We need a small self-driving robot that creeps over steel hull plate with a gas torch and bends the plate by line heating, with water following the flame. It's for our yard's own bending bay, where the few people who can still do this by hand are retiring. Plan on six a year, about $15,000 each in parts and shop work, and our fitters must be able to repair them. The flame runs at 2 to 3.5 mm/s, 35 mm above the plate give or take 3, and weaves up to 25 mm each side. Between lines I want 80 mm/s or more. Plates are curved one way, domed down to 2 m radius. Whatever carries the robot has to stay 150 mm off the heated line, on repeat passes too. Water should land 60 to 100 mm behind the flame, about 2 l/min.

The bay has fixed cameras that place reflective balls to 1 mm; lines must start and end within 5 mm of plan. The valve stand gives 24 V DC at up to 6 A, LPG at 0.5 bar, oxygen at 5 bar and water at 3 bar. An overhead support carries the hoses, but expect 0.5 kg of them on the torch and 20 N of drag at its top on level plate. Use our standard machine torch, 30 mm barrel. Without power the robot must stay put on a 10° slope. It gets splashed, so IP54. If the flame dies, the network drops or someone hits stop, gas and motion stop and stay stopped. Running over the plate's edge mustn't wreck it. Keep it under 18 kg, and without hoses it must fit our 650 x 600 x 600 mm crate.

Our shop has lathes, mills, a press brake, welding and 3D printers. Outside we can get casting, moulding, forging, laser and water-jet cutting, extrusions, gears, springs, coatings and circuit boards.

## Design

**What the flame asks of the carriage**

The flame must move along a line, weave across it and keep its height, while everything that carries the robot stays 150 mm away. The hard cases are a 2 m dome, 20 N of hose drag at the torch's top, and a 10° slope without power.

**Three omni wheels**

Two driven wheels and a castor are cheaper. With the torch out to the side, though, turning the robot moves the flame along the line, not across it, so weaving needs a powered cross slide in the heat and spray. Four omnidirectional wheels can weave, but on a 2 m curve lying diagonally, wheels 131 mm from the middle differ in height by 131²/4000 = 4.3 mm, so they need suspension. Three omni wheels at 120° always touch and need none.

The robot heats while driving sideways, square to the rear axle, so all wheels run beside the line. The torch stands 298 mm ahead of the middle. The nearest roller row is 227 mm from the line, or 193 mm after 25 mm of weave and 9 mm of shift from the leaning lift.

**The light rear wheel**

That overhang puts the centre of mass about 47 mm forward. Of 142 N (14 kg plus hoses), the rear wheel gets only 142 x 18.5/196.5 = 13 N. On a 10° side slope it must hold about 13 N, which needs a friction coefficient of 1. Ballast would eat the mass limit. Two 30 x 7 mm magnets in the rear skid pull an estimated 58 N and raise the wheel's load to about 60 N; 0.22 is then enough for it, though on a diagonal slope a front wheel needs nearly 0.3.

The magnet bar hangs 4.8 mm above flat plate and clears a 2 m dome by about 2 mm. Skid pads at 7 mm and a belly skid at 8 mm catch the robot if front wheels run over an edge.

**Drives in a sealed drum**

Each wheel has a bought closed-loop stepper with 27:1 gearing, brake and encoder, rated 3 N m at 20 rpm. Drag of 20 N along the line asks 1.09 x 20 N x 0.05 m = 1.1 N m of a front wheel. The brake holds 0.06 x 27 = 1.6 N m; the slope needs 0.9.

A drive reaches 84 mm inward from its mounting face. Flats 89 mm from the middle let three lie radially in one drum, turned to 188 mm from aluminium tube. The wheel hangs 24.5 mm outside its nearer bearing, so a stainless hub runs in its own pair of 15 x 24 mm bearings and floats on the gearhead shaft, which carries only torque. O-rings close the flanges, deck and bottom cover; a lip seal closes each hub.

**Keeping 35 mm over a dome**

With the curve running fore and aft, the plate falls 429 x 232.5/4000 = 25 mm below the torch's level. A fixed torch would miss its height, so a lift moves it 30 mm down and 50 mm up, leaning back 10°; downward that gives 29.5 mm of height. A bought stepper turns an 8 x 2 mm screw, whose 5.2° lead angle locks it without a brake. Torch group and drag come to about 43 N against 100 N rated. A 12 mm profile rail guides the slider.

A sprung probe touches the plate 120 mm inside the line. The same dome drops it 8.7 mm of its 10 mm, or 9.4 mm when the rear wheel stands on its outer rollers and the front ones on their inner. Two cranked aluminium links carry the torch over a sloping shield of 0.8 mm spring steel backed with silica cloth.

**Water and pilot**

The water nozzle is 31 mm behind the torch's axis, toward the robot, with its ball 131 mm above the plate. To hit the line 80 mm behind the flame it tilts atan(86/131) = 33°, within its 35° swivel. A 1.6 mm orifice passes about 2.3 l/min at 3 bar. A separate pilot burner with its own spark lights the torch, and a UV sensor in a hood watches the flame.

**Markers wide apart**

The balls stand up to 456 mm apart across the robot, and the torch is 445 mm ahead of their plates. Opposite 1 mm errors at both ends shift the flame about 2 mm along the line. A frame half as wide would double that and use up most of the 5 mm. Slotted 40 mm profile makes the frame; the five small balls are set unevenly so the cameras can tell robots apart.

**Making six a year**

Castings would need patterns that six robots can't repay. Box and lid are milled from 150 mm flat bar, which gives sealing faces and threads without welds. Most flat pieces are laser-cut, round ones turned, the handles bent from 10 mm stainless bar, and the frame's two curved gussets printed in nylon. Wheels, drives, rail, screw, torch, lamp and connectors are bought, as the price requires. Where torch links and lift cheeks sit on two dowels, one hole is round and the other a short slot, so separately drilled pieces still fit.

**Stop circuit, leads and hoses**

The driver board has two stop relays in series. The stop button or a watchdog drops them, cutting drives, brake release, igniter and the stand's gas valves until someone presses reset. The gas line stays live only while the sensor sees a flame, apart from a 3 s lighting trial. If the flame goes out unasked or the network falls silent, the controller also withholds the watchdog's pulses, and the relays drop 0.2 s after the last one. Wheels stopped by software alone could start again without a reset.

Motor leads rise from the drum through a 36 mm opening. Supply and network cables share a heat sleeve; gas, oxygen and water hoses rise from the torch to the overhead support. On the controller board the 3.3 V probe's lead has the only five-pole plug, so it can't enter a 24 V sensor's socket. Outside the box the probe has the same M8 plug as those sensors, and only its short lead keeps it from their sockets.

**Assembly and repair**

Drives go into the drum first, then cover, deck, wheels, handle plate and box. The lift is built on the bench with shield and probe, and held by four screws from inside the box. Boards, wired lid, torch group and marker frame follow. Dowels bring the lid, and the markers on it, back to their place after a repair. Changing the probe means taking the lift off.

The handles' grips lie 44 mm ahead of the drum's middle and 215 mm up. The centre of mass is about 40 mm forward without hoses and 47 with them, and at most about 150 mm up, so the robot hangs within about 4° of level. From low handles over the drum's middle it would hang nose down, and the hot torch could swing at whoever lifts it.

**Check against the brief**

- Heating speed and 80 mm/s: met; 20 rpm gives 105 mm/s.
- Weave and 150 mm from the line: met, 193 mm at worst. The probe's ball comes within 86 mm of the line, but only with its 15 N spring.
- 2 m dome: met for travel and ground clearance. The probe is too close to its end, which the controller reads as a plate edge; it needs a longer downward stroke.
- 35 ± 3 mm: to be tested. The probe reads away from the flame, so the controller must know the plate's shape.
- Water: 80 mm met; 2.3 l/min to be tested.
- Line ends within 5 mm: to be tested.
- Torch and supplies: the clamp is bored 30 mm and the lines suit the stand's pressures. If every circuit draws its limit at once, that is 5.1 A of the stand's 6 A: met.
- 20 N drag: missed. With the torch raised it tips with 9.9 N m against about 10.7, which is too thin a margin. A forward slope at the same time would lift the rear wheel. Stronger rear magnets must hold it down there too, with a clear margin; their pull has to be worked out, within the rear wheel's 20 kg, and makes the robot harder to lift off the plate. They hardly help when slope and drag both pull back and to one side, which can lift a front wheel; that case has to be worked out as well. Grip falls short too: drag along the line takes 39 N off one front wheel's 70 N, and that wheel must still push 22 N. That needs a friction coefficient of 0.7, too much to expect of wet primer, so the front wheels need magnets of their own.
- 10° without power: brakes suffice; grip on wet primer to be tested.
- IP54: box and drum to be tested; missed at the lift. Its motor is sealed to IP54, and sealant round the cover fills the 0.5 mm slits at its ends, but the cover's slot is open. It needs silicone lips, and then a breather plug in the foot's drain hole, which must stay open as long as the slot lets water in. The lips gape where the slider's tongue parts them, so their tightness has to be tested as well as their drag. The probe and flame sensor are specified without a rating; types sealed to IP54 must be ordered.
- Safe stop: the stop button latches gas and motion off. After a lost flame or network the gas closes, and the withheld pulses drop the relays, which keep both off until reset; to be tested.
- Edge landing: provided for, to be tested. The probe finds only edges on the torch's side; the planner must watch the others.
- Mass: 14 kg budgeted, perhaps 15.5 kg as built; under 18, to be weighed.
- Crate: met; 562 x 495 x 495 mm over the lift's whole travel.
- $15,000: not costed. Bought drives, bar stock and laser-cut plates serve it, but part prices and shop hours must be added up before release.
- Repair by the yard's fitters: not shown; they should change a drive and a probe on the first robot.

One question for the yard is open. A line starts and stops at least 122 mm short of an edge square to it, because one wheel leads the flame and another trails it. If lines must reach the edge, the wheels need run-off plates level with the hull plate.

The model that follows doesn't have the stronger rear magnets, the front magnets, a remedy for the lifting front wheel, the longer probe stroke, or the lift's lips and breather plug yet. The hold on the plate and the stop's test hold up its release, because people could be hurt; the lift's sealing must be there for release too, though dry trials can start without it.

design.py (build123d, millimetres) builds the pieces and their assembly, and ends with product, the parts list, where each made piece names the folder of its shop programs. Its other words: bodies: what moves as one, the first standing still; joins: how the copies of a body hold; joints: a tree, each at 0 in the pose drawn; holds_by: the pair that keeps a setting, or hand, or load; lifted: off the floor for this move; stops: copies that meet at the end of a range; couples: gears, screws, belts and cables; rolls: how it runs on the floor; cables: drawn only; order: each copy with the way it comes from, and how far; show: about six seconds of the product at work; along: threaded on before the wire is fixed; yearly: how many are made in a year; spec: the ratings, loads, sizes and flows of such a product; drives: what moves each axis; tools: tool points with their payload; unit: two parts of one bought reducer or screw. Part 1 of 4:

FILE: design.py
"""Line-heating robot: a three-wheel omni carriage that carries a gas torch over hull plate.

x points to the torch, y to the robot's left, z up; the origin lies on the plate, under the middle of the drum.
"""
from math import cos, degrees, radians, sin, sqrt, tan

from build123d import *


UP, DOWN, FRONT, BACK, LEFT, RIGHT = (0, 0, 1), (0, 0, -1), (1, 0, 0), (-1, 0, 0), (0, 1, 0), (0, -1, 0)
SIDES = (1, -1)
ON_BASE = (Align.CENTER, Align.CENTER, Align.MIN)
UNDER_TOP = (Align.CENTER, Align.CENTER, Align.MAX)


def polar(radius, angle):
    return radius * cos(radians(angle)), radius * sin(radians(angle))


def ring(diameter, count, start=0):
    return [polar(diameter / 2, start + k * 360 / count) for k in range(count)]


def grid(dx, dy, x=0, y=0):
    return [(x + i * dx / 2, y + j * dy / 2) for i, j in ((1, 1), (-1, 1), (-1, -1), (1, -1))]


def at(x, y, z, way=UP):
    """A place whose z axis points the given way, as a screw's head does."""
    return Location(Plane((x, y, z), z_dir=way))


def on(points, z, way=UP):
    return [at(x, y, z, way) for x, y in points]


# ---- ISO metric threads and heads
PITCH = {3: 0.5, 4: 0.7, 5: 0.8, 6: 1, 8: 1.25, 10: 1.5, 12: 1.75}
CLEAR = {3: 3.4, 4: 4.5, 5: 5.5, 6: 6.6}
KEY_AF = {3: 2.5, 4: 3, 5: 4}
CAP_HEAD = {3: 5.5, 4: 7, 5: 8.5}
NUT = {3: (5.5, 2.4), 5: (8, 4.7), 6: (10, 5.2)}  # across flats, height
BONDED_SEAL, BONDED_SEAL_T = {4: (7, 4.5), 6: (11, 6.7)}, 1  # outside, bore
SINK = 2.24  # ISO 10642 head, in thread diameters
RUN_OUT = 2.5  # pitches drilled beyond a blind thread
LEAD_IN = 0.5
DOWEL_D, DOWEL_L, DOWEL_PRESS, DOWEL_FIT, DOWEL_SLIP = 4, 14, 3.98, 4.02, 4.1  # pressed and close holes are reamed
DOWEL_SLOT_L = 5

# ---- Drum
WHEEL_D, WHEEL_AT, WHEEL_ANGLES = 100, 131, (180, 60, -60)
AXLE_Z = WHEEL_D / 2
TRACK_ANGLE = WHEEL_ANGLES[0] + 90  # it heats while it drives to its right, square to the rear wheel's axle, so all wheels run beside the heated line
PLATE_T, RIM_D, COVER_Z = 5, 196, 13
DRUM_D, DRUM_H = 188, 82
DRUM_BORE = 162  # the flange holes stay blind in this wall
DRUM_Z = COVER_Z + PLATE_T
DECK_Z = DRUM_Z + DRUM_H
FLAT_AT, FLAT_H = 89, 56
MOTOR_WAY_D = 46
DRUM_SCREWS = ring(179, 6, 30)
ORING_CORD, ORING_GROOVE_W, ORING_GROOVE_DEEP = 1.5, 2, 1.2  # squeezed 20%
DRUM_ORING, WAY_ORING, BRACKET_ORING = 168, 82, 47  # bores
CABLE_WAY_D = 36
WEEP_D, WEEP_PITCH, WEEP_AF, WEEP_H = 8, 1, 11, 3  # drains the drum
LUG_TO, LUG_W = 109, 112
SKID_L, SKID_W, SKID_H, PAD_T = 18, 24, 15, 6
SKID_SCREWS, ROD_OFF, ROD_UP = [(-5, -5), (5, -5)], 6, 7
ROD_D, ROD_SLIP, ROD_L, ROD_TIP_D, ROD_TIP_L = 8, 8.1, 50, 6, 16
SKIDS = [Rot(0, 0, a) * Pos(LUG_TO - SKID_L / 2, s * (LUG_W - SKID_W) / 2) * Rot(0, 0, 90 - 90 * s) for a in WHEEL_ANGLES for s in SIDES]
LUG_HOLES = [tuple((skid * Pos(p)).position)[:2] for skid in SKIDS for p in SKID_SCREWS]
SKID_SCREW_L, SKID_SCREW_Z = 30, COVER_Z - PAD_T + 0.5
MAGNET_D, MAGNET_H, MAGNET_PITCH, MAGNET_SKIN, MAGNET_PLAY = 30, 7, 32, 1, 0.1  # N42, one with its north pole down and one with its south pole
MAGNET_BAR_L, MAGNET_BAR_T, MAGNET_BOSS_W, MAGNET_BOSS_BLEND = 26, 8.2, 33, 7
MAGNET_BAR_X, MAGNET_BAR_HOLES = MAGNET_BAR_L / 2 - LUG_TO, LUG_HOLES[:2 * len(SKID_SCREWS)]
MAGNET_X = MAGNET_BOSS_W / 2 - LUG_TO
MAGNETS = [(MAGNET_X, s * MAGNET_PITCH / 2) for s in SIDES]
BELLY_T, BELLY_FROM, BELLY_TO, BELLY_W, BELLY_RUNNER, BELLY_R, BELLY_EDGE = 5, 20, 84, 104, 14, 6.5, 2
BELLY_SCREWS, COVER_SCREWS = [DRUM_SCREWS[0], DRUM_SCREWS[-1]], DRUM_SCREWS[1:-1]

# ---- Wheel drive; z runs outward from the drum's flat, y up
GEARHEAD_D, GEARHEAD_L, GEARHEAD_PILOT, GEARHEAD_PILOT_H = 36, 32, 22, 2
GEARHEAD_SCREWS = ring(28, 4, 45)
STEPPER_S, STEPPER_L, STEPPER_CORNERS = 35, 34, 45  # NEMA 14
BRAKE_D, BRAKE_L, ENCODER_D, ENCODER_L = 26, 13, 16, 5
SHAFT_D, SHAFT_L, KEY_W, KEY_L, KEY_AT, KEY_SUNK, KEYWAY_TO = 8, 26, 2, 14, 11, 1.2, 5  # DIN 6885
FLANGE_S, FLANGE_R, FLANGE_T = 54, 4, 5
FLANGE_SCREWS, FLANGE_TAP = grid(44, 44), 7.5
BRACKET_T, SPIGOT_H, SPIGOT_BORE, RECESS_D, RECESS_DEEP = 5, 3, 38, 40, 2
BEARING_BORE, BEARING_D, BEARING_W, BEARING_SPLIT, BEARING_SPAN = 15, 24, 5, 17.9, 12  # 6802
JOURNAL_D, BEARING_SEAT_D = BEARING_BORE + 0.005, BEARING_D - 0.01  # k5 and M7
SEAL_BORE, SEAL_D, SEAL_W, SHOULDER_D = 17, 25, 3, 21
HOUSING_D, HOUSING_END = 38, 24.5
BEARING_AT = BRACKET_T - RECESS_DEEP
SHOULDER_AT = BEARING_AT + BEARING_SPAN + BEARING_W
BEARING_GAP, INNER_SPACER_D = BEARING_SPAN - BEARING_W, 17.5
WHEEL_MID = WHEEL_AT - FLAT_AT
ROW_GAP, STAR_T, STAR_D, CORE_D, WHEEL_BORE = 20, 6, 92, 58, 22
ROLLERS, ROLLER_D, ROLLER_L, ROLLER_PIN, ROLLER_PLAY = 9, 19, 19, 3, 0.3
ROLLER_AT = (WHEEL_D - ROLLER_D) / 2
WHEEL_SCREWS = ring(45, 6)
CORE_W = ROW_GAP + STAR_T
HUB_FACE = WHEEL_MID - CORE_W / 2
HUB_FLANGE_D, HUB_FLANGE_T, HUB_SPIGOT_L, HUB_START, HUB_WELL_D = 53, 4, 8, 3, 13
HUB_BORE = SHAFT_D + 0.15  # the hub floats on the shaft: the key drives it, and only its own bearings carry the wheel
HUB_CAP_D, HUB_CAP_T = 14, 3  # shuts the well, and with it the keyway
HUB_END = HUB_FACE + HUB_SPIGOT_L
HUB_WELL_AT = SHAFT_L - 0.5  # the washer seats on the shaft, so that its screw loads no bearing
CAP_D, CAP_T, CAP_BOSS_D, CAP_BOSS_H, CAP_BORE, CAP_PILOT_L = 57, 4, 30, 3, 17, 3
FIT = 0.05  # off a spigot
DRIVES = [Location(Plane((*polar(FLAT_AT, a), AXLE_Z), x_dir=(*polar(1, a + 90), 0), z_dir=(*polar(1, a), 0))) for a in WHEEL_ANGLES]
ROWS = [(ROW_GAP / 2, -90), (-ROW_GAP / 2, 90)]  # along the axle; angle of the first roller
ROLLER_PLACES = [Pos(0, 0, z) * Rot(0, 0, first + k * 360 / ROLLERS) * at(ROLLER_AT, 0, 0, LEFT) for z, first in ROWS for k in range(ROLLERS)]

# ---- Handle plate and control box
TRAY_Z = DECK_Z + PLATE_T
TRAY_X, TRAY_L, TRAY_W = 31, 158, 200
HANDLE_X, HANDLE_SPAN, HANDLE_Y, HANDLE_D, HANDLE_LEG, HANDLE_H, HANDLE_OUT, HANDLE_BEND = 44, 110, 90, 10, 25, 105, 20, 20  # the grips lie above the centre of mass
HANDLE_SCREWS = grid(HANDLE_SPAN, 2 * HANDLE_Y, HANDLE_X)
TRAY_SPARES = [(x, s * 81) for x in (-43, 30) for s in SIDES]
BOX_SCREWS, DOWELS = grid(30, 64), ring(64, 2)  # within the O-rings; the screws lie between the boards
BOX_Z = TRAY_Z + PLATE_T
BOX_X, BOX_L, BOX_W, BOX_H, LID_H, BOX_R, LID_EDGE = -2, 304, 150, 58, 34, 8, 1.5
BOX_WALL, BOX_FLOOR, BOX_CORNER, ROOM_R = 5, 4, 20, 10
BOX_FRONT, BOX_BACK = BOX_X + BOX_L / 2, BOX_X - BOX_L / 2
FLOOR_Z, LID_Z = BOX_Z + BOX_FLOOR, BOX_Z + BOX_H
LID_TOP = LID_Z + LID_H
LID_SCREWS, LID_SINK_D, LID_SINK = grid(BOX_L - 13, BOX_W - 18, BOX_X), 8, 4.5  # a key reaches the rear pair behind the marker frame
LID_DOWELS = grid(BOX_L - 31, BOX_W - 10, BOX_X)[::2]  # bring the markers back to their place after the lid was off
LID_DOWEL_D, LID_DOWEL_L, LID_DOWEL_IN, LID_DOWEL_PRESS, LID_DOWEL_SLIP = 3, 8, 5, 2.98, 3.1
GASKET_W, GASKET_T, GROOVE_W, GROOVE_DEEP = 2, 1.5, 3, 1.2
LID_PAD_T, LID_PAD_X, LID_PAD_Y = 12, -106, 59
GLAND_D, GLAND_PITCH, GLAND_BORE, GLAND_AF, GLAND_H = 12, 1.5, 6.5, 14, 19  # M12 x 1.5
VENT_Y, VENT_Z, VENT_HEAD = 46, 157, 18
DRAINS = [(-115, -55), (-95, -55)]
STRIP_Y, STRIP_Z, STRIP_W, STRIP_H, STRIP_T, STRIP_SPAN = 49, 143, 18, 46, 2, 32  # blanking strip on the front wall
GLANDS = {"spark": (124, -52), "earth": (124, -28)}
PORTS = {"lift motor": (112, -2, 0), "lower switch": (104, 60, 0), "upper switch": (74, 46, 0), "flame": (36, 56, -60)}  # M8 sockets: x, y, and the way that the plug points
PROBE_PORT = (124, 40, 45)  # under the floor
PORT_D, PORT_PITCH, PORT_HOLE, PORT_PANEL, PORT_FLANGE, PORT_SEAT_D, PORT_FACE, PORT_TAIL, PORT_NUT_AF = 10, 0.75, 10.2, 3, 13, 15, 8, 7, 12  # IEC 61076-2-104, rear mount
M8_D, M8_REACH, M8_RING_D, M8_RING_L, M8_BODY_D, M8_TURN, M8_ARM = 8, 6.5, 10, 11, 12.5, 19, 24  # cable plug
EYE_AT, EYE_D, EYE_BAR = (124, 28), 28, 6
BUSH_D, BUSH_PITCH, BUSH_HOLE, PANEL_NUT_AF, PANEL_NUT_T, SWITCH_DEEP = 12, 0.75, 12.2, 14, 2.5, 22
BUTTON_PITCH, BUTTON_ROWS = 24, (-122, -80)
STOP_AT, ROCKER_AT = (BUTTON_ROWS[0], 2 * BUTTON_PITCH), (BUTTON_ROWS[0], -2 * BUTTON_PITCH)
ROCKER_RIM, ROCKER_CUT, ROCKER_PANEL, ROCKER_RELIEF = (35, 17), (30, 11), 2, (38, 19)  # snap-in switch in a standard 30 x 11 cut-out; the roof is thinned for it
ROCKER_CORNERS = grid(ROCKER_CUT[0] - 1, ROCKER_CUT[1] - 1, *ROCKER_AT)  # drilled out for the square body
ROCKER_SEAL_T, ROCKER_UP = 1, 0.8  # the seal under its rim, free and squeezed
BUTTONS = [(x, k * BUTTON_PITCH) for x in BUTTON_ROWS for k in (1, 0, -1)]
RESET_AT, *KEY_BUTTONS = BUTTONS
LEGEND_L, LEGEND_W, LEGEND_T = 28, 18, 0.8
POWER_AT, LAN_AT, SOCKET_HOLE, SOCKET_S, SOCKET_T, SOCKET_THREAD, SOCKET_H, SOCKET_DEEP = (78, -44), (78, 8), 18, 30, 3, 20, 16, 12
SOCKET_SCREWS, PLUG_H = grid(23, 23), 62
LAMP_AT, LAMP_D, LAMP_BASE_H, LAMP_LENS_H, LAMP_WAY_D = (-3, 0), 60, 51, 63, 10
LAMP_SCREWS = [(LAMP_AT[0] + x, y) for x, y in ring(40, 3)]
LAMP_ORING, SOCKET_ORING = 52, 22  # bores
LAMP_SEAMS, LENS_RING_PITCH = (9.5, 43), 4.5
HAT_D, HAT_T, HAT_COLLAR_D, HAT_COLLAR_H, HAT_ROOF, HAT_PLAY = 100, 14, 70, 8, 6, 0.2
HAT_SET_ANGLES, HAT_SET_DOWN, HAT_SCREWS = (105, 225, 345), 10, grid(20, 18)

# ---- Boards and igniter; plug places are on the board, from its middle
BOARD_T, BOARD_R, BOARD_HOLE, STANDOFF_H, PLUG_TOP = 1.6, 3, 3.2, 8, 7
BOARD_Z = FLOOR_Z + STANDOFF_H
DRIVER_AT, DRIVER_SIZE, DRIVER_HOLES = (62, 0), (80, 126), grid(70, 116)
DRIVER_PLUGS = {"right motor": (-32, -41.5), "rear motor": (-32, -13.5), "left motor": (-32, 14.5), "lift motor": (-32, 45), "supply": (30, -44), "switch": (30, -31),
                "stop": (34, 45), "reset": (34, 34), "valve stand": (34, 23), "link": (8, 57), "interlock": (20, 48)}
CONTROL_AT, CONTROL_SIZE, CONTROL_HOLES = (-80, 0), (110, 110), grid(100, 100)
CONTROL_PLUGS = {"right encoder": (47, -15), "rear encoder": (47, 0), "left encoder": (47, 15), "link": (26, 47), "interlock": (17, 39), "lan": (24, -42), "lamp": (47, 34),
                 "igniter": (47, -30), "buttons": (-47, 0), "flame": (-47, 28), "lower switch": (-28, 47), "upper switch": (-18, 47), "probe": (-40, 47)}
STANDOFFS = [(cx + x, cy + y) for (cx, cy), holes in ((DRIVER_AT, DRIVER_HOLES), (CONTROL_AT, CONTROL_HOLES)) for x, y in holes]
IGNITER_AT, IGNITER_SIZE, IGNITER_SPAN, IGNITER_EAR_T = (122, -14), (30, 56, 26), 66, 2
IGNITER_SCREWS = [(IGNITER_AT[0], IGNITER_AT[1] + s * IGNITER_SPAN / 2) for s in SIDES]

# ---- Marker frame; 20 series profile, slot 6
PROFILE_S, SLOT_PITCH, SLOT_MOUTH, SLOT_LIP, SLOT_W, SLOT_SIDE, SLOT_DEEP, PROFILE_CORE = 40, 20, 6.2, 1.6, 10.3, 3.7, 6, 4.2
FRAME_X, BEAM_L, POST_L, POST_Z = -125, 250, 100, 174
POST_IN = BEAM_L / 2 - PROFILE_S
BEAM_Z = POST_Z + POST_L
BEAM_TOP = BEAM_Z + PROFILE_S
SLOT_XS = (FRAME_X - SLOT_PITCH / 2, FRAME_X + SLOT_PITCH / 2)
FOOT_W, FOOT_L, FOOT_H, FOOT_T, FOOT_RIB, FOOT_HOLE_OUT, FOOT_HOLE_UP = 17, 27, 36, 5, 2.5, 19, 26
FOOT_SCREWS = [(x, s * (POST_IN - FOOT_HOLE_OUT)) for s in SIDES for x in SLOT_XS]
GUSSET_W, GUSSET_L, GUSSET_H, GUSSET_TIP, GUSSET_R, GUSSET_SEAT = 38, 55, 35, 6, 50, 5
GUSSET_HOLE_OUT, GUSSET_HOLE_DOWN = 32, 21
ARM_S, ARM_MOUTH, ARM_LIP, ARM_SLOT_W, ARM_SIDE, ARM_DEEP, ARM_CORE, ARM_FROM, ARM_L = 15, 3.4, 1.1, 5.7, 3.6, 4.6, 2.5, 100, 146
MARKER_X, MARKER_L, MARKER_T, FELT_T = -147, 140, 2, 1
MARKER_Z = BEAM_TOP + ARM_S
MARKER_TOP = MARKER_Z + MARKER_T
ARM_MID, ARM_FIX, THUMB_D = ARM_FROM + ARM_L / 2, ARM_L / 2 - 8, 11
ANGLE_L, ANGLE_W, ANGLE_FOOT_W, ANGLE_T, ANGLE_HOLE, ANGLE_R = 32, 30, 15, 3, 12, 3.1
ANGLE_WEB_X = MARKER_X - ARM_S / 2 + ANGLE_W
ANGLE_SEAT_L, ANGLE_SINK = 22, 3  # the arm's side is screwed against this seat
ANGLE_KEY_W, ANGLE_KEY_H, ANGLE_KEY_GAP, ANGLE_KEY_Z = SLOT_MOUTH - 0.1, 1.4, 10, ANGLE_WEB_X - SLOT_XS[0]  # a key in the beam's slot, broken for the nut
SMALL_BALL, LARGE_BALL, BALL_TAP = (19, 12, 9), (38, 25, 17), 11  # diameter, height of the middle, stem
SMALL_BALLS = [(-198, 226), (-92, 226), (-147, 157), (-92, 117), (-202, 113)]  # uneven, so that the cameras can tell the robots apart
ARM_RELIEF_AT, ARM_RELIEF_D, ARM_RELIEF_DEEP = SMALL_BALLS[2][1] - ARM_FROM, 8.5, 2.6  # room for the middle ball's screw
LARGE_BALLS = [(-207, -230), (-90, -230)]
BAR_W, BAR_T, BAR_TO, SPACER_T, BAR_BALL_X = 36, 3, 40, 8, -135
BAR_Z = BEAM_TOP + SPACER_T
BAR_SCREWS = [(SLOT_XS[1], s * 11) for s in SIDES]

# ---- Lift; x runs forward from the column's back, z along the stroke
LEAN = 10
LIFT = Pos(153, 0, 190) * Rot(0, -LEAN, 0)
COLUMN_W, COLUMN_DEEP, COLUMN_BACK, COLUMN_WALL, COLUMN_FROM, COLUMN_TO = 54, 42, 5, 6, -56, 78
WALL_Y = (COLUMN_W - COLUMN_WALL) / 2
END_SCREWS = [(x, s * WALL_Y) for x in (8, 24) for s in SIDES]
END_L, MOTOR_PLATE_T, LIFT_FOOT_T = 47, 6, 5
COVER_T, COVER_SLOT_W, COVER_SCREW_ZS = 1.5, 10, (-36, 14, 50)  # no finger enters the slot
MOUNT_X, MOUNT_ZS, MOUNT_DOWEL_ZS = 12, (8, -38), (-4, -26)
LIMIT_X, LIMIT_D, LIMIT_L, LIMIT_GAP = 33, 8, 30, 0.8  # M8 x 1; thread and lock nut set the gap
RAIL_L, RAIL_MID, RAIL_W, RAIL_H, RAIL_PITCH, RAIL_SINK = 125, 10, 12, 8, 25, 4.5  # miniature 12
RAIL_ZS = [RAIL_MID + k * RAIL_PITCH for k in range(-2, 3)]
RAIL_SEAT_W, RAIL_FLOOR = RAIL_W + 0.05, COLUMN_BACK + 1  # the rail lies in a groove
CARRIAGE_L, CARRIAGE_W, CARRIAGE_TOP, CARRIAGE_GAP, CARRIAGE_HOLES = 34.7, 27, 13, 3, grid(20, 15)
NEMA_S, NEMA_L, NEMA_PILOT, NEMA_CORNER = 42.3, 40, 22, 4.5  # NEMA 17
SCREW_X, SCREW_D, SCREW_L, SCREW_LEAD = 25, 8, 140, 2  # Tr8 x 2
NEMA_SCREWS, NEMA_SINK = grid(31, 31, SCREW_X), 3.2
NUT_FLANGE_D, NUT_FLANGE_T, NUT_BARREL_D, NUT_BARREL_L, NUT_SCREWS = 22, 3.5, 10.2, 10, [(0, 8), (8, 0), (0, -8)]
NUT_FLOAT = 0.6  # its screws are tightened last, with the lead screw in it
SLIDER_Z, STROKE = 3, (-30, 50)  # follows a crown of 1.7 m radius
SLIDER_BACK = COLUMN_BACK + CARRIAGE_TOP
SLIDER_FRONT, SLIDER_W, SLIDER_DOWN, SLIDER_UP, SLIDER_SEAT = 40, 28, 21, 14, 5
LIMIT_ZS = (SLIDER_Z + STROKE[0] - SLIDER_DOWN + 1, SLIDER_Z + STROKE[1] + SLIDER_UP - 1)  # at each end of the stroke the slider has just passed a switch's middle
TONGUE_W, TONGUE_TO, TONGUE_FROM, TONGUE_UP = 8, 62, -SLIDER_DOWN, 9
TONGUE_BOLT, TONGUE_DOWELS = (55, -6), [(55, -15), (55, 3)]
SLIDER = LIFT * Pos(0, 0, SLIDER_Z)
MOTOR_Z = COLUMN_TO + MOTOR_PLATE_T
CHEEK_T, CHEEK_TOP, CHEEK_WALL_ZS, KNEE_R = 8, 212, (124, 154), 6.5
CHEEK_Y = (COLUMN_W + CHEEK_T) / 2
CHEEK_RELIEF, CHEEK_RELIEF_Z = 0.5, LID_Z - 2  # the cheek seats on the box alone, and stands clear of the lid


def side_view(place):
    return place.position.X, place.position.Z


MOUNTS, MOUNT_DOWELS = ([side_view(LIFT * Pos(MOUNT_X, 0, z)) for z in zs] for zs in (MOUNT_ZS, MOUNT_DOWEL_ZS))
CHEEK_DOWEL_HOLE, CHEEK_SLOT = MOUNT_DOWELS[1], Pos(MOUNT_DOWELS[0]) * Rot(0, 0, 90 + LEAN)  # the lower dowel locates the column; the upper one sets its lean, in a slot that points at the lower

# ---- Height probe and heat shield; the shield's x runs up its slope, z toward the flame
PROBE_X, PROBE_D, PROBE_FROM, PROBE_TO, PROBE_FOOT_D, PROBE_FOOT_H, PROBE_STROKE = 178, 12, 32, 116, 28, 22, (-10, 10)  # M12 x 1
PROBE_BALL_D, PROBE_RAMP = 15, 11.5  # the foot's cone rises further than the probe can drop, so it climbs back over an edge
BRIDGE_L, BRIDGE_H, BRIDGE_Z, BRIDGE_SPAN = 22, 12, 101, 12
BRIDGE_SCREWS = [(PROBE_X + s * BRIDGE_SPAN / 2, BRIDGE_Z + BRIDGE_H / 2) for s in SIDES]
SLOPE = 46
SHIELD = Location(Plane((190, 0, 94), x_dir=(cos(radians(SLOPE)), 0, sin(radians(SLOPE))), z_dir=(sin(radians(SLOPE)), 0, -cos(radians(SLOPE)))))
SHIELD_UP, SHIELD_DOWN, SHIELD_SEAT_L, SHIELD_SCREWS = 72, 68, 52, grid(24, 2 * CHEEK_Y, 30)
SHIELD_T, CLOTH_T, SHIELD_TOP_W, SHIELD_FOOT_W, SHIELD_BEND_R, SKIRT_L = 0.8, 3, 90, 264, 4, 32
CLOTH_PROUD, SHIELD_SPACER_D = 2, 8  # the cloth stands out past the sheet's edges
PROBE_SLOT_AT, PROBE_SLOT_L, PROBE_SLOT_W = -19, 32, 18

# ---- Torch group; x and y run from the torch's axis
TORCH_X, STAND_OFF, BARREL_D, BARREL_FROM, TORCH_HEAD_Z, TORCH_TOP, INLET_X = 298, 35, 30, 158, 365, 404, 11
TORCH = Pos(TORCH_X, 0, 0)
VALVE_Z, UNION_D, UNION_PITCH, UNION_L, CHECK_H = 390, 12, 1, 8, 42  # gas unions M12 x 1
OXYGEN_X, OXYGEN_Z, KNOB_Y = 9, 372, 28
CLAMP_Z, CLAMP_H, CLAMP_W, CLAMP_BACK, CLAMP_FRONT, EAR_W, EAR_TO, TAIL_TO = 160, 24, 44, -26, 20, 18, 33, -51
SLIT, CLAMP_R, CLAMP_SCREW_X, CLAMP_SCREW_ZS = 2, 4.2, 28, (6, 18)
TAIL_BOLT, TAIL_DOWELS = (-37, CLAMP_H / 2), [(-45, z) for z in CLAMP_SCREW_ZS]
LINK_T, LINK_BACK, LINK_FRONT, LINK_TOP, LINK_DOWEL_L = 5, 48, -31, 192, 16
LINK_BOLTS, LINK_DOWELS = ([side_view(SLIDER * Pos(x, 0, z)) for x, z in tongue] + [(TORCH_X + x, CLAMP_Z + z) for x, z in tail]
                           for tongue, tail in (([TONGUE_BOLT], [TAIL_BOLT]), (TONGUE_DOWELS, TAIL_DOWELS)))
LINK_DOWEL_HOLES = LINK_DOWELS[::2]  # at each end the lower dowel locates the link; the upper one clocks it, in a slot that points at the lower
LINK_SLOTS = [Pos(point) * Rot(0, 0, 90 + lean) for point, lean in zip(LINK_DOWELS[1::2], (LEAN, 0))]
WATER_L, WATER_H, WATER_FRONT, WATER_X, WATER_SCREWS = 24, 20, -16, -31, [(-21, 16), (-21, -16)]
WATER_Z = CLAMP_Z - WATER_H
GALLERY_D, GALLERY_L, PORT_L = 6, 26, 11
SPRAY_THREAD, SPRAY_PITCH, SPRAY_IN, SPRAY_AF, SPRAY_BALL_D, SPRAY_DOWN, SPOUT_D, SPOUT_L, SPRAY_D = 10, 1, 5, 14, 10, 9, 6, 16, 1.6  # 2.3 l/min at 3 bar
QUENCH_BEHIND = 80  # the jet meets the heated line this far behind the flame
QUENCH_AIM = Vector(*polar(-QUENCH_BEHIND, TRACK_ANGLE), 0) - Vector(WATER_X, 0, WATER_Z - SPRAY_DOWN)
ELBOW_OUT, ELBOW_UP, ELBOW_IN = 16, 36, 8
PILOT_LEAN = 30
PILOT = TORCH * Pos(5, -64, 104) * Rot(PILOT_LEAN, 0, 0)
BURNER_D, BURNER_BORE, BURNER_L, BURNER_HEAD_D, BURNER_HEAD_L, BURNER_ROOM_L, AIR_D, AIR_AT = 20, 17, 46, 26, 12, 44, 5, 31
TUBE_D, TUBE_WALL, TUBE_OFF, TUBE_IN, TUBE_LEGS, TUBE_BEND_R, ELECTRODE_OFF, ELECTRODE_L = 8, 2, -4, 8, (61, 36), 24, 5.5, 50
JET_THREAD, JET_IN, JET_AF, JET_HEX, JET_FEED, JET_D = 5, 4, 6, 3, 2.2, 0.3  # 1.2 kW at 0.5 bar; it draws 22 parts of air through the four holes
COLLAR_W, COLLAR_T, COLLAR_FROM, COLLAR_TO, COLLAR_SCREW_Y, COLLAR_HOLE_YS = 30, 10, -21, 31, -15.5, (16, 25)
COLLAR_Z = BURNER_L - COLLAR_T
STAY_T, STAY_ROOT_Y, STAY_ROOT_ZS, STAY_MID, STAY_HALF, STAY_LINK_W = 6, -17, CLAMP_SCREW_ZS, (-48, 174), 24, 14
STAY_HOLES = [(STAY_ROOT_Y, CLAMP_Z + z) for z in STAY_ROOT_ZS] + [tuple((PILOT * Pos(0, y, COLLAR_Z + COLLAR_T / 2)).position)[1:] for y in COLLAR_HOLE_YS]
STAY_SPARES = [(STAY_MID[0] + s * (STAY_HALF - 8), STAY_MID[1]) for s in SIDES]
TUBE = PILOT * Pos(0, TUBE_OFF, BURNER_L + BURNER_HEAD_L - TUBE_IN)
TUBE_END = TUBE * Pos(0, TUBE_BEND_R, TUBE_LEGS[0]) * Rot(-PILOT_LEAN, 0, 0) * Pos(0, -TUBE_BEND_R, TUBE_LEGS[1])
NEEDLE_H, NEEDLE_KNOB_Z = 50, 36
COUPLER = at(461, 20, 552, (138, 0, 38))
SENSOR = TORCH * Pos(0, 0, 320) * Rot(0, 0, 241)
SENSOR_OUT, SENSOR_D, SENSOR_L = 74, 16, 40  # M16 x 1
HOOD_D, HOOD_NECK_D, HOOD_WALL, HOOD_UPPER, HOOD_CONE, HOOD_NECK = 74, 46, 2, 30, 30, 10
HOOD_LID_D, HOOD_LID_T, HOOD_ROOF, HOOD_SET_DOWN, HOOD_SET_ANGLES = 84, 10, 4, 7, (0, 120, 240)
HOOD_SCREWS = [(-18, 0), (18, 0)]
OUTRIGGER_FROM, OUTRIGGER_TO, OUTRIGGER_W, OUTRIGGER_T = 20, 100, 32, 4
GRIP_W, GRIP_T, GRIP_FROM, GRIP_TO, GRIP_SCREW_X, GRIP_HOLES = 40, 12, -27, 35, -21, [(27, 9), (27, -9)]


# ======== Features that many pieces share
def tapped(d, depth, blind=True, pitch=None):
    """A tapped hole at each current location; a blind one is drilled on past its thread."""
    pitch = pitch or PITCH[d]
    Hole(d / 2, depth)
    if blind:
        Hole((d - pitch) / 2, depth + RUN_OUT * pitch)


def countersunk(d, depth):
    CounterSinkHole(CLEAR[d] / 2, SINK * d / 2, depth, 90)


def led_in(d, depth):
    """A bore with a lead-in at its mouth."""
    Hole(d / 2, depth)
    Cone(d / 2, d / 2 + LEAD_IN, LEAD_IN, align=UNDER_TOP, mode=Mode.SUBTRACT)


def chamfered(points):
    """The corners of a closed outline; one that has a third value is chamfered by it."""
    corners = []
    for before, (r, z, *size), after in zip(points[-1:] + points[:-1], points, points[1:] + points[:1]):
        for other in (before, after) if size else ():
            step = (Vector(*other[:2]) - Vector(r, z)).normalized() * size[0]
            corners.append((r + step.X, z + step.Y))
        if not size:
            corners.append((r, z))
    return corners


def outline(points, plane=Plane.XY, radius=0):
    with BuildSketch(plane) as sketch:
        with BuildLine():
            Polyline(*points, close=True)
        make_face()
        if radius:
            fillet(sketch.vertices(), radius)
    return sketch.sketch


def turned(points):
    """The half section of a round piece about z, from (radius, z) corners."""
    return outline(chamfered(points), Plane.XZ)


def hexagon(across_flats, z=0):
    with BuildSketch(Plane.XY.offset(z)) as sketch:
        RegularPolygon(across_flats / 2, 6, major_radius=False)
    return sketch.sketch


def sleeve(outside, bore, start, end):
    return turned([(bore / 2, start), (outside / 2, start), (outside / 2, end), (bore / 2, end)])


# ======== Standard parts
def make_cap_screw(d, length):
    with BuildPart() as screw:
        revolve(turned([(0, -length), (d / 2, -length, 0.12 * d), (d / 2, 0), (CAP_HEAD[d] / 2, 0), (CAP_HEAD[d] / 2, d, 0.1 * d), (0, d)]), Axis.Z)
        extrude(hexagon(KEY_AF[d], d), -0.55 * d, mode=Mode.SUBTRACT)
    return screw.part


def make_button_screw(d, length):
    with BuildPart() as screw:
        with BuildSketch(Plane.XZ):
            with BuildLine():
                Polyline((0.4 * d, 0.55 * d), (0, 0.55 * d), (0, -length), (0.38 * d, -length), (d / 2, 0.12 * d - length), (d / 2, 0), (0.95 * d, 0), (0.95 * d, 0.08 * d))
                RadiusArc((0.95 * d, 0.08 * d), (0.4 * d, 0.55 * d), -d)
            make_face()
        revolve(axis=Axis.Z)
        extrude(hexagon(KEY_AF[d] - 0.5, 0.55 * d), -0.35 * d, mode=Mode.SUBTRACT)
    return screw.part


def make_countersunk_screw(d, length):
    with BuildPart() as screw:
        revolve(turned([(0, -length), (d / 2, -length, 0.1 * d), (d / 2, (1 - SINK) * d / 2), (SINK * d / 2, 0), (0, 0)]), Axis.Z)
        extrude(hexagon(KEY_AF[d] - 0.5), -0.45 * d, mode=Mode.SUBTRACT)
    return screw.part


def make_set_screw(d, length):
    with BuildPart() as screw:
        revolve(turned([(0, -length), (d / 2, -length, 0.12 * d), (d / 2, 0), (0, 0)]), Axis.Z)
        extrude(hexagon(d / 2), -d / 2, mode=Mode.SUBTRACT)
    return screw.part


def make_nut(d, across_flats, height):
    with BuildPart() as nut:
        extrude(hexagon(across_flats), height)
        Hole(d / 2)
    return nut.part


def make_lock_nut():  # ISO 7040 M5
    with BuildPart() as nut:
        extrude(hexagon(NUT[5][0]), NUT[5][1])
        Cylinder(3.7, 6.2, align=ON_BASE)
        Hole(2.5)
    return nut.part


def make_ring(outside, bore, height):
    with BuildPart() as plain_ring:
        revolve(sleeve(outside, bore, 0, height), Axis.Z)
    return plain_ring.part


def make_pin(d, length, edge):
    with BuildPart() as pin:
        Cylinder(d / 2, length, align=ON_BASE)
        chamfer(pin.edges().filter_by(GeomType.CIRCLE), edge)
    return pin.part


def make_slot_nut():  # hammer nut for slot 6; the slot runs along x, its lips lie on z = 0
    with BuildPart() as nut:
        extrude(outline(chamfered([(-5, 0), (-5, -3.1, 1), (5, -3.1, 1), (5, 0)]), Plane.YZ), 2.9, both=True)
        Box(5.8, 5.8, 1.3, align=ON_BASE)
        Hole(2)
    return nut.part


def make_standoff():
    with BuildPart() as standoff:
        extrude(hexagon(5.5), STANDOFF_H)
        Cylinder(1.5, BOX_FLOOR, align=UNDER_TOP)
        with Locations((0, 0, STANDOFF_H)):
            Hole(1.5, 6)
    return standoff.part


def make_o_ring(bore):
    with BuildPart() as o_ring:
        Torus((bore + ORING_CORD) / 2, ORING_CORD / 2)
    return o_ring.part


# ======== Drum
def make_drum():
    with BuildPart() as drum:
        revolve(turned(DRUM_SECTION), Axis.Z)
        with Locations(*[Pos(0, 0, -DRUM_Z) * drive for drive in DRIVES]):
            Box(DRUM_D / 2, FLAT_H, DRUM_D / 2 - FLAT_AT + 1, align=ON_BASE, mode=Mode.SUBTRACT)
            led_in(MOTOR_WAY_D, FLAT_AT / 4)
            with Locations(*FLANGE_SCREWS):
                tapped(4, FLANGE_TAP)
        with Locations(*on(DRUM_SCREWS, DRUM_H), *on(DRUM_SCREWS, 0, DOWN)):
            tapped(4, 9)
    return drum.part


DRUM_SECTION = [(DRUM_BORE / 2, 0), (DRUM_D / 2, 0, LEAD_IN), (DRUM_D / 2, DRUM_H, LEAD_IN), (DRUM_BORE / 2, DRUM_H)]


def o_ring_groove(bore, face, way):
    middle = bore + ORING_CORD
    return sleeve(middle + ORING_GROOVE_W, middle - ORING_GROOVE_W, face, face + way * ORING_GROOVE_DEEP)


def make_bottom_cover():
    with BuildPart() as cover:
        with BuildSketch():
            Circle(RIM_D / 2)
            with PolarLocations(LUG_TO - SKID_L, len(WHEEL_ANGLES), WHEEL_ANGLES[0]):
                RectangleRounded(2 * SKID_L, LUG_W, 2)
        extrude(amount=PLATE_T)
        revolve(o_ring_groove(DRUM_ORING, PLATE_T, -1), Axis.Z, mode=Mode.SUBTRACT)
        with Locations(*on(COVER_SCREWS, 0, DOWN)):
            countersunk(4, PLATE_T)
        with Locations(*BELLY_SCREWS):
            Hole(CLEAR[4] / 2)
        with Locations(*LUG_HOLES):
            Hole(CLEAR[3] / 2)
        with Locations((0, 0, PLATE_T)):
            tapped(WEEP_D, PLATE_T, blind=False)
    return cover.part


def make_drum_drain():
    with BuildPart() as plug:
        revolve(turned([(0, -PLATE_T), (WEEP_D / 2, -PLATE_T, LEAD_IN), (WEEP_D / 2, 0), (0, 0)]), Axis.Z)
        extrude(hexagon(WEEP_AF), WEEP_H)
    return plug.part


def make_deck():
    with BuildPart() as deck:
        Cylinder(RIM_D / 2, PLATE_T, align=ON_BASE)
        Hole(CABLE_WAY_D / 2)
        revolve(o_ring_groove(DRUM_ORING, 0, 1), Axis.Z, mode=Mode.SUBTRACT)
        revolve(o_ring_groove(WAY_ORING, PLATE_T, -1), Axis.Z, mode=Mode.SUBTRACT)
        with Locations(*on(DRUM_SCREWS, PLATE_T)):
            countersunk(4, PLATE_T)
        with Locations(*on(BOX_SCREWS, PLATE_T)):
            tapped(5, PLATE_T, blind=False)
        with Locations(*DOWELS):
            Hole(DOWEL_PRESS / 2)
    return deck.part


def make_skid_block():
    with BuildPart() as block:
        with BuildSketch():
            RectangleRounded(SKID_L, SKID_W, 1)
        extrude(amount=SKID_H)
        with Locations(*SKID_SCREWS):
            Hole(CLEAR[3] / 2)
        with Locations(at(SKID_L / 2, ROD_OFF, ROD_UP, FRONT)):
            Hole(ROD_SLIP / 2)
        with Locations((0, ROD_OFF, SKID_H)):
            tapped(4, SKID_H - ROD_UP, blind=False)
    return block.part


def make_skid_pad():  # lands on the plate if one front wheel runs over its edge
    with BuildPart() as pad:
        with BuildSketch():
            RectangleRounded(SKID_L, SKID_W, 2)
        extrude(amount=PAD_T)
        with Locations(*on(SKID_SCREWS, PAD_T)):
            tapped(3, PAD_T, blind=False)
    return pad.part


def make_belly_skid():  # lands on the plate, on both sides of the centre of mass, if both front wheels run over its edge
    outer, inner, bridge = BELLY_W / 2, BELLY_W / 2 - BELLY_RUNNER, BELLY_TO - BELLY_RUNNER
    half = [(bridge, inner), (BELLY_FROM, inner), (BELLY_FROM, outer), (BELLY_TO, outer)]
    with BuildPart() as skid:
        extrude(outline([(x, -y) for x, y in half] + half[::-1], radius=BELLY_R), BELLY_T, dir=UP)
        chamfer(skid.edges().group_by(Axis.Z)[0], BELLY_EDGE)
        with Locations(*on(BELLY_SCREWS, 0, DOWN)):
            countersunk(4, BELLY_T)
    return skid.part


def make_magnet_bar():
    with BuildPart() as bar:
        with BuildSketch() as boss:
            with Locations((MAGNET_X, 0)):
                SlotCenterToCenter(MAGNET_PITCH, MAGNET_BOSS_W, rotation=90)
        extrude(amount=MAGNET_BAR_T)
        with BuildSketch(Plane.XY.offset(MAGNET_BAR_T)) as strap:
            with Locations((MAGNET_BAR_X, 0)):
                RectangleRounded(MAGNET_BAR_L, LUG_W, 2)
            add(boss.sketch)
            fillet(strap.vertices().group_by(Axis.X)[-2].sort_by(Axis.Y)[1:3], MAGNET_BOSS_BLEND)
        extrude(amount=-PAD_T)
        with Locations(*on(MAGNETS, MAGNET_BAR_T)):
            led_in(MAGNET_D + MAGNET_PLAY, MAGNET_BAR_T - MAGNET_SKIN)
        with Locations(*on(MAGNET_BAR_HOLES, MAGNET_BAR_T)):
            tapped(3, MAGNET_BAR_T, blind=False)
    return bar.part


ROD_SECTION = [(0, -SKID_L), (ROD_D / 2, -SKID_L, LEAD_IN), (ROD_D / 2, ROD_L, LEAD_IN), (ROD_TIP_D / 2, ROD_L), (ROD_TIP_D / 2, ROD_L + ROD_TIP_L, 1), (0, ROD_L + ROD_TIP_L)]


def make_guard_rod():
    with BuildPart() as rod:
        revolve(turned(ROD_SECTION), Axis.Z)
    return rod.part

# ======== Wheel drive
def make_gear_motor():
    back = -GEARHEAD_L - STEPPER_L
    with BuildPart() as motor:
        revolve(turned([(0, -GEARHEAD_L), (GEARHEAD_D / 2, -GEARHEAD_L), (GEARHEAD_D / 2, 0, LEAD_IN), (GEARHEAD_PILOT / 2 - 0.02, 0),
                        (GEARHEAD_PILOT / 2 - 0.02, GEARHEAD_PILOT_H, 0.3), (0, GEARHEAD_PILOT_H)]), Axis.Z)
        with BuildSketch(Plane.XY.offset(back)):
            Rectangle(STEPPER_S, STEPPER_S)
            Circle(STEPPER_CORNERS / 2, mode=Mode.INTERSECT)
        extrude(amount=STEPPER_L)
        with Locations((0, 0, back)):
            Cylinder(BRAKE_D / 2, BRAKE_L, align=UNDER_TOP)
            Cylinder(ENCODER_D / 2, BRAKE_L + ENCODER_L, align=UNDER_TOP)
        with Locations((0, STEPPER_S / 2, back + 6)):
            Box(16, 5, 6)  # keyed socket for motor and brake
        with Locations((0, ENCODER_D / 2, back - BRAKE_L - ENCODER_L / 2)):
            Box(8, 5, 4)  # keyed socket for the encoder
        with Locations((0, 0, GEARHEAD_PILOT_H)):
            Hole(SHAFT_D / 2 + 0.03, 14)
        with Locations(*GEARHEAD_SCREWS):
            Hole(1.5, 6)
    return motor.part


def key_outline():
    with BuildSketch(Plane((0, SHAFT_D / 2 - KEY_SUNK, KEY_AT), x_dir=UP, z_dir=LEFT)) as sketch:
        SlotOverall(KEY_L, KEY_W)
    return sketch.sketch


def make_gear_motor_shaft():
    with BuildPart() as shaft:
        revolve(turned([(0, -11.9), (SHAFT_D / 2 - 0.01, -11.9), (SHAFT_D / 2 - 0.01, SHAFT_L, LEAD_IN), (0, SHAFT_L)]), Axis.Z)
        extrude(key_outline(), KEY_W, mode=Mode.SUBTRACT)
        with Locations((0, 0, SHAFT_L)):
            Hole(2, 8)
    return shaft.part


def make_key():
    with BuildPart() as key:
        extrude(key_outline(), KEY_W)
    return key.part


BRACKET_SECTION = [(GEARHEAD_PILOT / 2, 0, 0.3), (SPIGOT_BORE / 2, 0), (SPIGOT_BORE / 2, -SPIGOT_H), ((MOTOR_WAY_D - FIT) / 2, -SPIGOT_H, LEAD_IN),
                   ((MOTOR_WAY_D - FIT) / 2, 0), (FLANGE_S * 0.7, 0), (FLANGE_S * 0.7, BRACKET_T), (RECESS_D / 2, BRACKET_T, 0.3),
                   (RECESS_D / 2, BEARING_AT), (GEARHEAD_PILOT / 2, BEARING_AT)]


def square_flange():
    with BuildSketch() as sketch:
        RectangleRounded(FLANGE_S, FLANGE_S, FLANGE_R)
        with Locations(*FLANGE_SCREWS):
            Circle(CLEAR[4] / 2, mode=Mode.SUBTRACT)
    return sketch.sketch


def make_motor_bracket():
    with BuildPart() as bracket:
        revolve(turned(BRACKET_SECTION), Axis.Z)
        extrude(square_flange(), HOUSING_END, both=True, mode=Mode.INTERSECT)
        for face, way in ((0, 1), (BRACKET_T, -1)):
            revolve(o_ring_groove(BRACKET_ORING, face, way), Axis.Z, mode=Mode.SUBTRACT)
        with Locations(*on(GEARHEAD_SCREWS, BEARING_AT)):
            countersunk(3, BEARING_AT)
    return bracket.part


HOUSING_SECTION = [(BEARING_SEAT_D / 2, BEARING_AT + 0.1, LEAD_IN), ((RECESS_D - FIT) / 2, BEARING_AT + 0.1, 0.3), ((RECESS_D - FIT) / 2, BRACKET_T),
                   (FLANGE_S * 0.7, BRACKET_T), (FLANGE_S * 0.7, BRACKET_T + FLANGE_T), (HOUSING_D / 2, BRACKET_T + FLANGE_T), (HOUSING_D / 2, HOUSING_END, 1),
                   (SEAL_D / 2, HOUSING_END, LEAD_IN), (SEAL_D / 2, HOUSING_END - SEAL_W), (SHOULDER_D / 2, HOUSING_END - SEAL_W),
                   (SHOULDER_D / 2, SHOULDER_AT), (BEARING_SEAT_D / 2, SHOULDER_AT)]


def make_bearing_housing():
    with BuildPart() as housing:
        revolve(turned(HOUSING_SECTION), Axis.Z)
        extrude(square_flange(), HOUSING_END, mode=Mode.INTERSECT)
    return housing.part


def make_bearing_inner_ring():
    with BuildPart() as inner:
        revolve(sleeve(BEARING_SPLIT, BEARING_BORE, 0, BEARING_W), Axis.Z)
    return inner.part


def make_bearing_outer_ring():
    bore = BEARING_SPLIT / 2 + 0.05
    with BuildPart() as outer:
        revolve(turned([(bore, 0), (BEARING_D / 2, 0, 0.45), (BEARING_D / 2, BEARING_W, 0.45), (bore, BEARING_W)]), Axis.Z)
    return outer.part


INNER_SPACER_SECTION = [((BEARING_BORE + FIT) / 2, 0, 0.2), (INNER_SPACER_D / 2, 0), (INNER_SPACER_D / 2, BEARING_GAP), ((BEARING_BORE + FIT) / 2, BEARING_GAP, 0.2)]
OUTER_SPACER_SECTION = [(SHOULDER_D / 2, 0), ((BEARING_D - 2 * FIT) / 2, 0, 0.3), ((BEARING_D - 2 * FIT) / 2, BEARING_GAP, 0.3), (SHOULDER_D / 2, BEARING_GAP)]


def make_inner_spacer():
    with BuildPart() as spacer:
        revolve(turned(INNER_SPACER_SECTION), Axis.Z)
    return spacer.part


def make_outer_spacer():
    with BuildPart() as spacer:
        revolve(turned(OUTER_SPACER_SECTION), Axis.Z)
    return spacer.part


def make_shaft_seal():
    lip, rim = SEAL_BORE / 2, SEAL_D / 2
    with BuildPart() as seal:
        revolve(turned([(rim, 0, 0.5), (rim, SEAL_W), (lip + 0.5, SEAL_W), (lip - 0.2, 1), (lip + 1, 0.3), (lip + 1.5, SEAL_W - 1), (rim - 1.2, SEAL_W - 1), (rim - 1.2, 0)]), Axis.Z)
    return seal.part


HUB_SECTION = [(HUB_BORE / 2, HUB_START, LEAD_IN), (JOURNAL_D / 2, HUB_START, LEAD_IN), (JOURNAL_D / 2, SHOULDER_AT), (SEAL_BORE / 2, SHOULDER_AT, 0.3),
               (SEAL_BORE / 2, HUB_FACE - HUB_FLANGE_T), (HUB_FLANGE_D / 2, HUB_FACE - HUB_FLANGE_T, LEAD_IN), (HUB_FLANGE_D / 2, HUB_FACE, LEAD_IN),
               ((WHEEL_BORE - FIT) / 2, HUB_FACE), ((WHEEL_BORE - FIT) / 2, HUB_END, 1), (HUB_CAP_D / 2, HUB_END, LEAD_IN), (HUB_CAP_D / 2, HUB_END - HUB_CAP_T),
               (HUB_WELL_D / 2, HUB_END - HUB_CAP_T), (HUB_WELL_D / 2, HUB_WELL_AT), (HUB_BORE / 2, HUB_WELL_AT)]


def make_wheel_hub():
    with BuildPart() as hub:
        revolve(turned(HUB_SECTION), Axis.Z)
        Box(KEY_W, KEYWAY_TO, HUB_FACE, align=(Align.CENTER, Align.MIN, Align.MIN), mode=Mode.SUBTRACT)
        with Locations(*on(WHEEL_SCREWS, HUB_FACE)):
            tapped(4, HUB_FLANGE_T, blind=False)
    return hub.part


def make_hub_cap():  # a rubber cup on a steel core, drawn 0.5 over its seat
    rim = HUB_CAP_D / 2 + 0.25
    with BuildPart() as cap:
        revolve(turned([(rim - 1.2, 0), (rim, 0, 0.3), (rim, HUB_CAP_T, 0.3), (0, HUB_CAP_T), (0, HUB_CAP_T - 1), (rim - 1.2, HUB_CAP_T - 1)]), Axis.Z)
    return cap.part


def make_omni_wheel():
    with BuildPart() as wheel:
        for z, first in ROWS:
            with BuildSketch(Plane.XY.offset(z)):
                Circle(STAR_D / 2)
                with PolarLocations(ROLLER_AT + 2, ROLLERS, first):
                    Rectangle(ROLLER_D + 5, ROLLER_L + 2 * ROLLER_PLAY, mode=Mode.SUBTRACT)
            extrude(amount=STAR_T / 2, both=True)
            revolve(sleeve(STAR_D + 2, STAR_D - 1, z - 0.3, z + 0.3), Axis.Z, mode=Mode.SUBTRACT)  # joint of the two star plates
            with Locations((0, 0, z)), PolarLocations(ROLLER_AT - 2, ROLLERS, first + 180 / ROLLERS):
                Cylinder(2.2, STAR_T + 3)  # screws that clamp the star plates
        Cylinder(CORE_D / 2, CORE_W)
        with Locations(*ROLLER_PLACES):
            Cylinder(ROLLER_PIN / 2, ROLLER_L + 3)
        Hole(WHEEL_BORE / 2)
        with Locations(*WHEEL_SCREWS):
            Hole(CLEAR[4] / 2)
    return wheel.part


def make_roller():  # its barrel follows the wheel's circle
    bore, end = ROLLER_PIN / 2 + 0.03, ROLLER_L / 2
    edge = sqrt((WHEEL_D / 2) ** 2 - (end - 1) ** 2) - ROLLER_AT
    with BuildPart() as roller:
        with BuildSketch(Plane.XZ):
            with BuildLine():
                Polyline((edge, end - 1), (edge - 1, end), (bore, end), (bore, -end), (edge - 1, -end), (edge, 1 - end))
                ThreePointArc((edge, 1 - end), (ROLLER_D / 2, 0), (edge, end - 1))
            make_face()
        revolve(axis=Axis.Z)
    return roller.part


CAP_SECTION = [(CAP_BORE / 2, -CAP_PILOT_L), ((WHEEL_BORE - FIT) / 2, -CAP_PILOT_L, LEAD_IN), ((WHEEL_BORE - FIT) / 2, 0), (CAP_D / 2, 0), (CAP_D / 2, CAP_T, LEAD_IN),
               (CAP_BOSS_D / 2, CAP_T), (CAP_BOSS_D / 2, CAP_T + CAP_BOSS_H, 1), (CAP_BORE / 2, CAP_T + CAP_BOSS_H, LEAD_IN)]


def make_wheel_cap():
    with BuildPart() as cap:
        revolve(turned(CAP_SECTION), Axis.Z)
        with Locations(*WHEEL_SCREWS):
            Hole(CLEAR[4] / 2)
    return cap.part


# ======== Control box
def make_handle_plate():
    with BuildPart() as plate:
        with BuildSketch():
            with Locations((TRAY_X, 0)):
                RectangleRounded(TRAY_L, TRAY_W, 2)
        extrude(amount=PLATE_T)
        Hole(CABLE_WAY_D / 2)
        with Locations(*BOX_SCREWS):
            Hole(CLEAR[5] / 2)
        with Locations(*DOWELS):
            Hole(DOWEL_SLIP / 2)
        with Locations(*on(HANDLE_SCREWS, 0, DOWN)):
            countersunk(4, PLATE_T)
        with Locations(*TRAY_SPARES):
            Hole(CLEAR[3] / 2)
    return plate.part


def make_handle():  # bent from round bar; its legs lean outward, toward +y
    x = HANDLE_SPAN / 2
    with BuildPart() as handle:
        with BuildLine() as path:
            FilletPolyline((-x, 0, 0), (-x, 0, HANDLE_LEG), (-x, HANDLE_OUT, HANDLE_H), (x, HANDLE_OUT, HANDLE_H), (x, 0, HANDLE_LEG), (x, 0, 0), radius=HANDLE_BEND)
        with BuildSketch():
            with Locations((-x, 0)):
                Circle(HANDLE_D / 2)
        sweep(path=path.wire())
        with Locations(*on([(-x, 0), (x, 0)], 0, DOWN)):
            tapped(4, 9)
    return handle.part


def box_room(grown=0):
    """The plan of the room in box and lid; its corners are left full for the lid screws."""
    with BuildSketch() as sketch:
        with Locations((BOX_X, 0)):
            Rectangle(BOX_L - 2 * BOX_WALL, BOX_W - 2 * BOX_WALL)
        chamfer(sketch.vertices(), BOX_CORNER)
        fillet(sketch.vertices(), ROOM_R)
        if grown:
            offset(amount=grown)
    return sketch.sketch


def rim_band(width):
    return box_room((BOX_WALL + width) / 2) - box_room((BOX_WALL - width) / 2)


def box_plan():
    with BuildSketch() as sketch:
        with Locations((BOX_X, 0)):
            RectangleRounded(BOX_L, BOX_W, BOX_R)
    return sketch.sketch


STRIP_SCREWS = [at(BOX_FRONT, STRIP_Y, STRIP_Z + s * STRIP_SPAN / 2, FRONT) for s in SIDES]


def make_box():
    with BuildPart() as box:
        extrude(box_plan(), BOX_H)
        chamfer(box.edges().group_by(Axis.Z)[-1], LEAD_IN)
        extrude(Pos(0, 0, BOX_FLOOR) * box_room(), BOX_H, mode=Mode.SUBTRACT)
        extrude(Pos(0, 0, BOX_H - GROOVE_DEEP) * rim_band(GROOVE_W), GROOVE_DEEP, mode=Mode.SUBTRACT)
        with Locations(*on(LID_SCREWS, BOX_H)):
            tapped(4, 8)
        with Locations(*on(LID_DOWELS, BOX_H)):
            Hole(LID_DOWEL_PRESS / 2, LID_DOWEL_IN)
            Hole(LID_DOWEL_PRESS / 2 - 0.1, LID_DOWEL_IN + 1)
        Hole(CABLE_WAY_D / 2)
        revolve(o_ring_groove(WAY_ORING, 0, 1), Axis.Z, mode=Mode.SUBTRACT)
        with Locations(*BOX_SCREWS):
            Hole(CLEAR[5] / 2)
        with Locations(*DOWELS):
            Hole(DOWEL_SLIP / 2)
        with Locations(*on(STANDOFFS + IGNITER_SCREWS, BOX_FLOOR)):
            tapped(3, BOX_FLOOR, blind=False)
        with Locations(*on(DRAINS, BOX_FLOOR), *[at(BOX_BACK, s * VENT_Y, VENT_Z - BOX_Z, BACK) for s in SIDES]):
            tapped(GLAND_D, BOX_WALL + 2, blind=False)
        with Locations(*[at(BOX_FRONT, s * CHEEK_Y, z - BOX_Z, FRONT) for s in SIDES for z in CHEEK_WALL_ZS]):
            Hole(CLEAR[4] / 2, BOX_WALL)
        with Locations((*PROBE_PORT[:2], BOX_FLOOR)):
            CounterBoreHole(PORT_HOLE / 2, PORT_SEAT_D / 2, BOX_FLOOR - PORT_PANEL, BOX_FLOOR)
        with Locations(*[Pos(0, 0, -BOX_Z) * place for place in STRIP_SCREWS]):
            tapped(3, 2 * BOX_WALL, blind=False)
    return box.part


def make_blanking_strip():  # drawn flat: x to the robot's left, y up
    with BuildPart() as strip:
        extrude(outline(grid(STRIP_W, STRIP_H), radius=2), STRIP_T)
        with GridLocations(1, STRIP_SPAN, 1, 2):
            Hole(CLEAR[3] / 2)
    return strip.part


def make_lid_gasket():
    with BuildPart() as gasket:
        extrude(rim_band(GASKET_W), GASKET_T)
    return gasket.part


def lid_roof():
    """The thin part of the lid's roof: the room, less a pad under each pair of frame feet."""
    x0, x1, y = BOX_BACK + BOX_WALL, BOX_FRONT - BOX_WALL, BOX_W / 2 - BOX_WALL
    half = [(x0, y - BOX_CORNER), (x0 + LID_PAD_Y - y + BOX_CORNER, LID_PAD_Y), (LID_PAD_X, LID_PAD_Y), (LID_PAD_X + y - LID_PAD_Y, y), (x1 - BOX_CORNER, y), (x1, y - BOX_CORNER)]
    return outline([(x, -y) for x, y in half] + half[::-1], radius=ROOM_R)


def rocker_plan(size, radius):
    return outline(grid(*size, *ROCKER_AT), radius=radius)


LID_ORINGS = [(LAMP_AT, LAMP_ORING), (POWER_AT, SOCKET_ORING), (LAN_AT, SOCKET_ORING)]
PORT_POINTS = [port[:2] for port in PORTS.values()]


def make_lid():
    with BuildPart() as lid:
        extrude(box_plan(), LID_H)
        fillet(lid.edges().group_by(Axis.Z)[-1], LID_EDGE)
        chamfer(lid.edges().group_by(Axis.Z)[0], LEAD_IN)
        extrude(box_room(), LID_H - LID_PAD_T, mode=Mode.SUBTRACT)
        extrude(lid_roof(), LID_H - BOX_FLOOR, dir=UP, mode=Mode.SUBTRACT)
        extrude(rocker_plan(ROCKER_RELIEF, 3.5), LID_H - ROCKER_PANEL, dir=UP, mode=Mode.SUBTRACT)
        extrude(rocker_plan(ROCKER_CUT, 1.1), LID_H, dir=UP, mode=Mode.SUBTRACT)
        with Locations(*on(LID_SCREWS, LID_H)):
            CounterBoreHole(CLEAR[4] / 2, LID_SINK_D / 2, LID_SINK)
        with Locations(*on(FOOT_SCREWS, LID_H)):
            tapped(4, 8)
        with Locations(*on(GLANDS.values(), LID_H)):
            tapped(GLAND_D, BOX_FLOOR, blind=False)
        with Locations(*on(PORT_POINTS, LID_H - BOX_FLOOR, DOWN)):
            CounterBoreHole(PORT_HOLE / 2, PORT_SEAT_D / 2, BOX_FLOOR - PORT_PANEL, BOX_FLOOR)
        with Locations(*on(LID_DOWELS, 0, DOWN)):
            Hole(LID_DOWEL_SLIP / 2, LID_DOWEL_IN)
        for (x, y), bore in LID_ORINGS:
            revolve(Pos(x, y) * o_ring_groove(bore, LID_H, -1), Axis((x, y, 0), UP), mode=Mode.SUBTRACT)
        with Locations(*on([POWER_AT, LAN_AT], LID_H)):
            Hole(SOCKET_HOLE / 2, BOX_FLOOR)
            with Locations(*SOCKET_SCREWS):
                tapped(3, BOX_FLOOR, blind=False)
        for points, d in (([STOP_AT, *BUTTONS], BUSH_HOLE), (ROCKER_CORNERS, 2), (LAMP_SCREWS, CLEAR[4]), ([LAMP_AT], LAMP_WAY_D), ([EYE_AT], CLEAR[6])):
            with Locations(*on(points, LID_H)):
                Hole(d / 2, BOX_FLOOR)
    return lid.part


def make_gland():
    with BuildPart() as gland:
        revolve(turned([(0, -BOX_FLOOR - 2), (GLAND_D / 2, -BOX_FLOOR - 2, LEAD_IN), (GLAND_D / 2, GLAND_H - 4), (GLAND_D / 2 + 0.8, GLAND_H - 4), (GLAND_D / 2 + 0.8, GLAND_H, 2), (0, GLAND_H)]), Axis.Z)
        extrude(hexagon(GLAND_AF), 4.6)
        extrude(hexagon(GLAND_AF, 7), 8)
        Hole(GLAND_BORE / 2)
    return gland.part
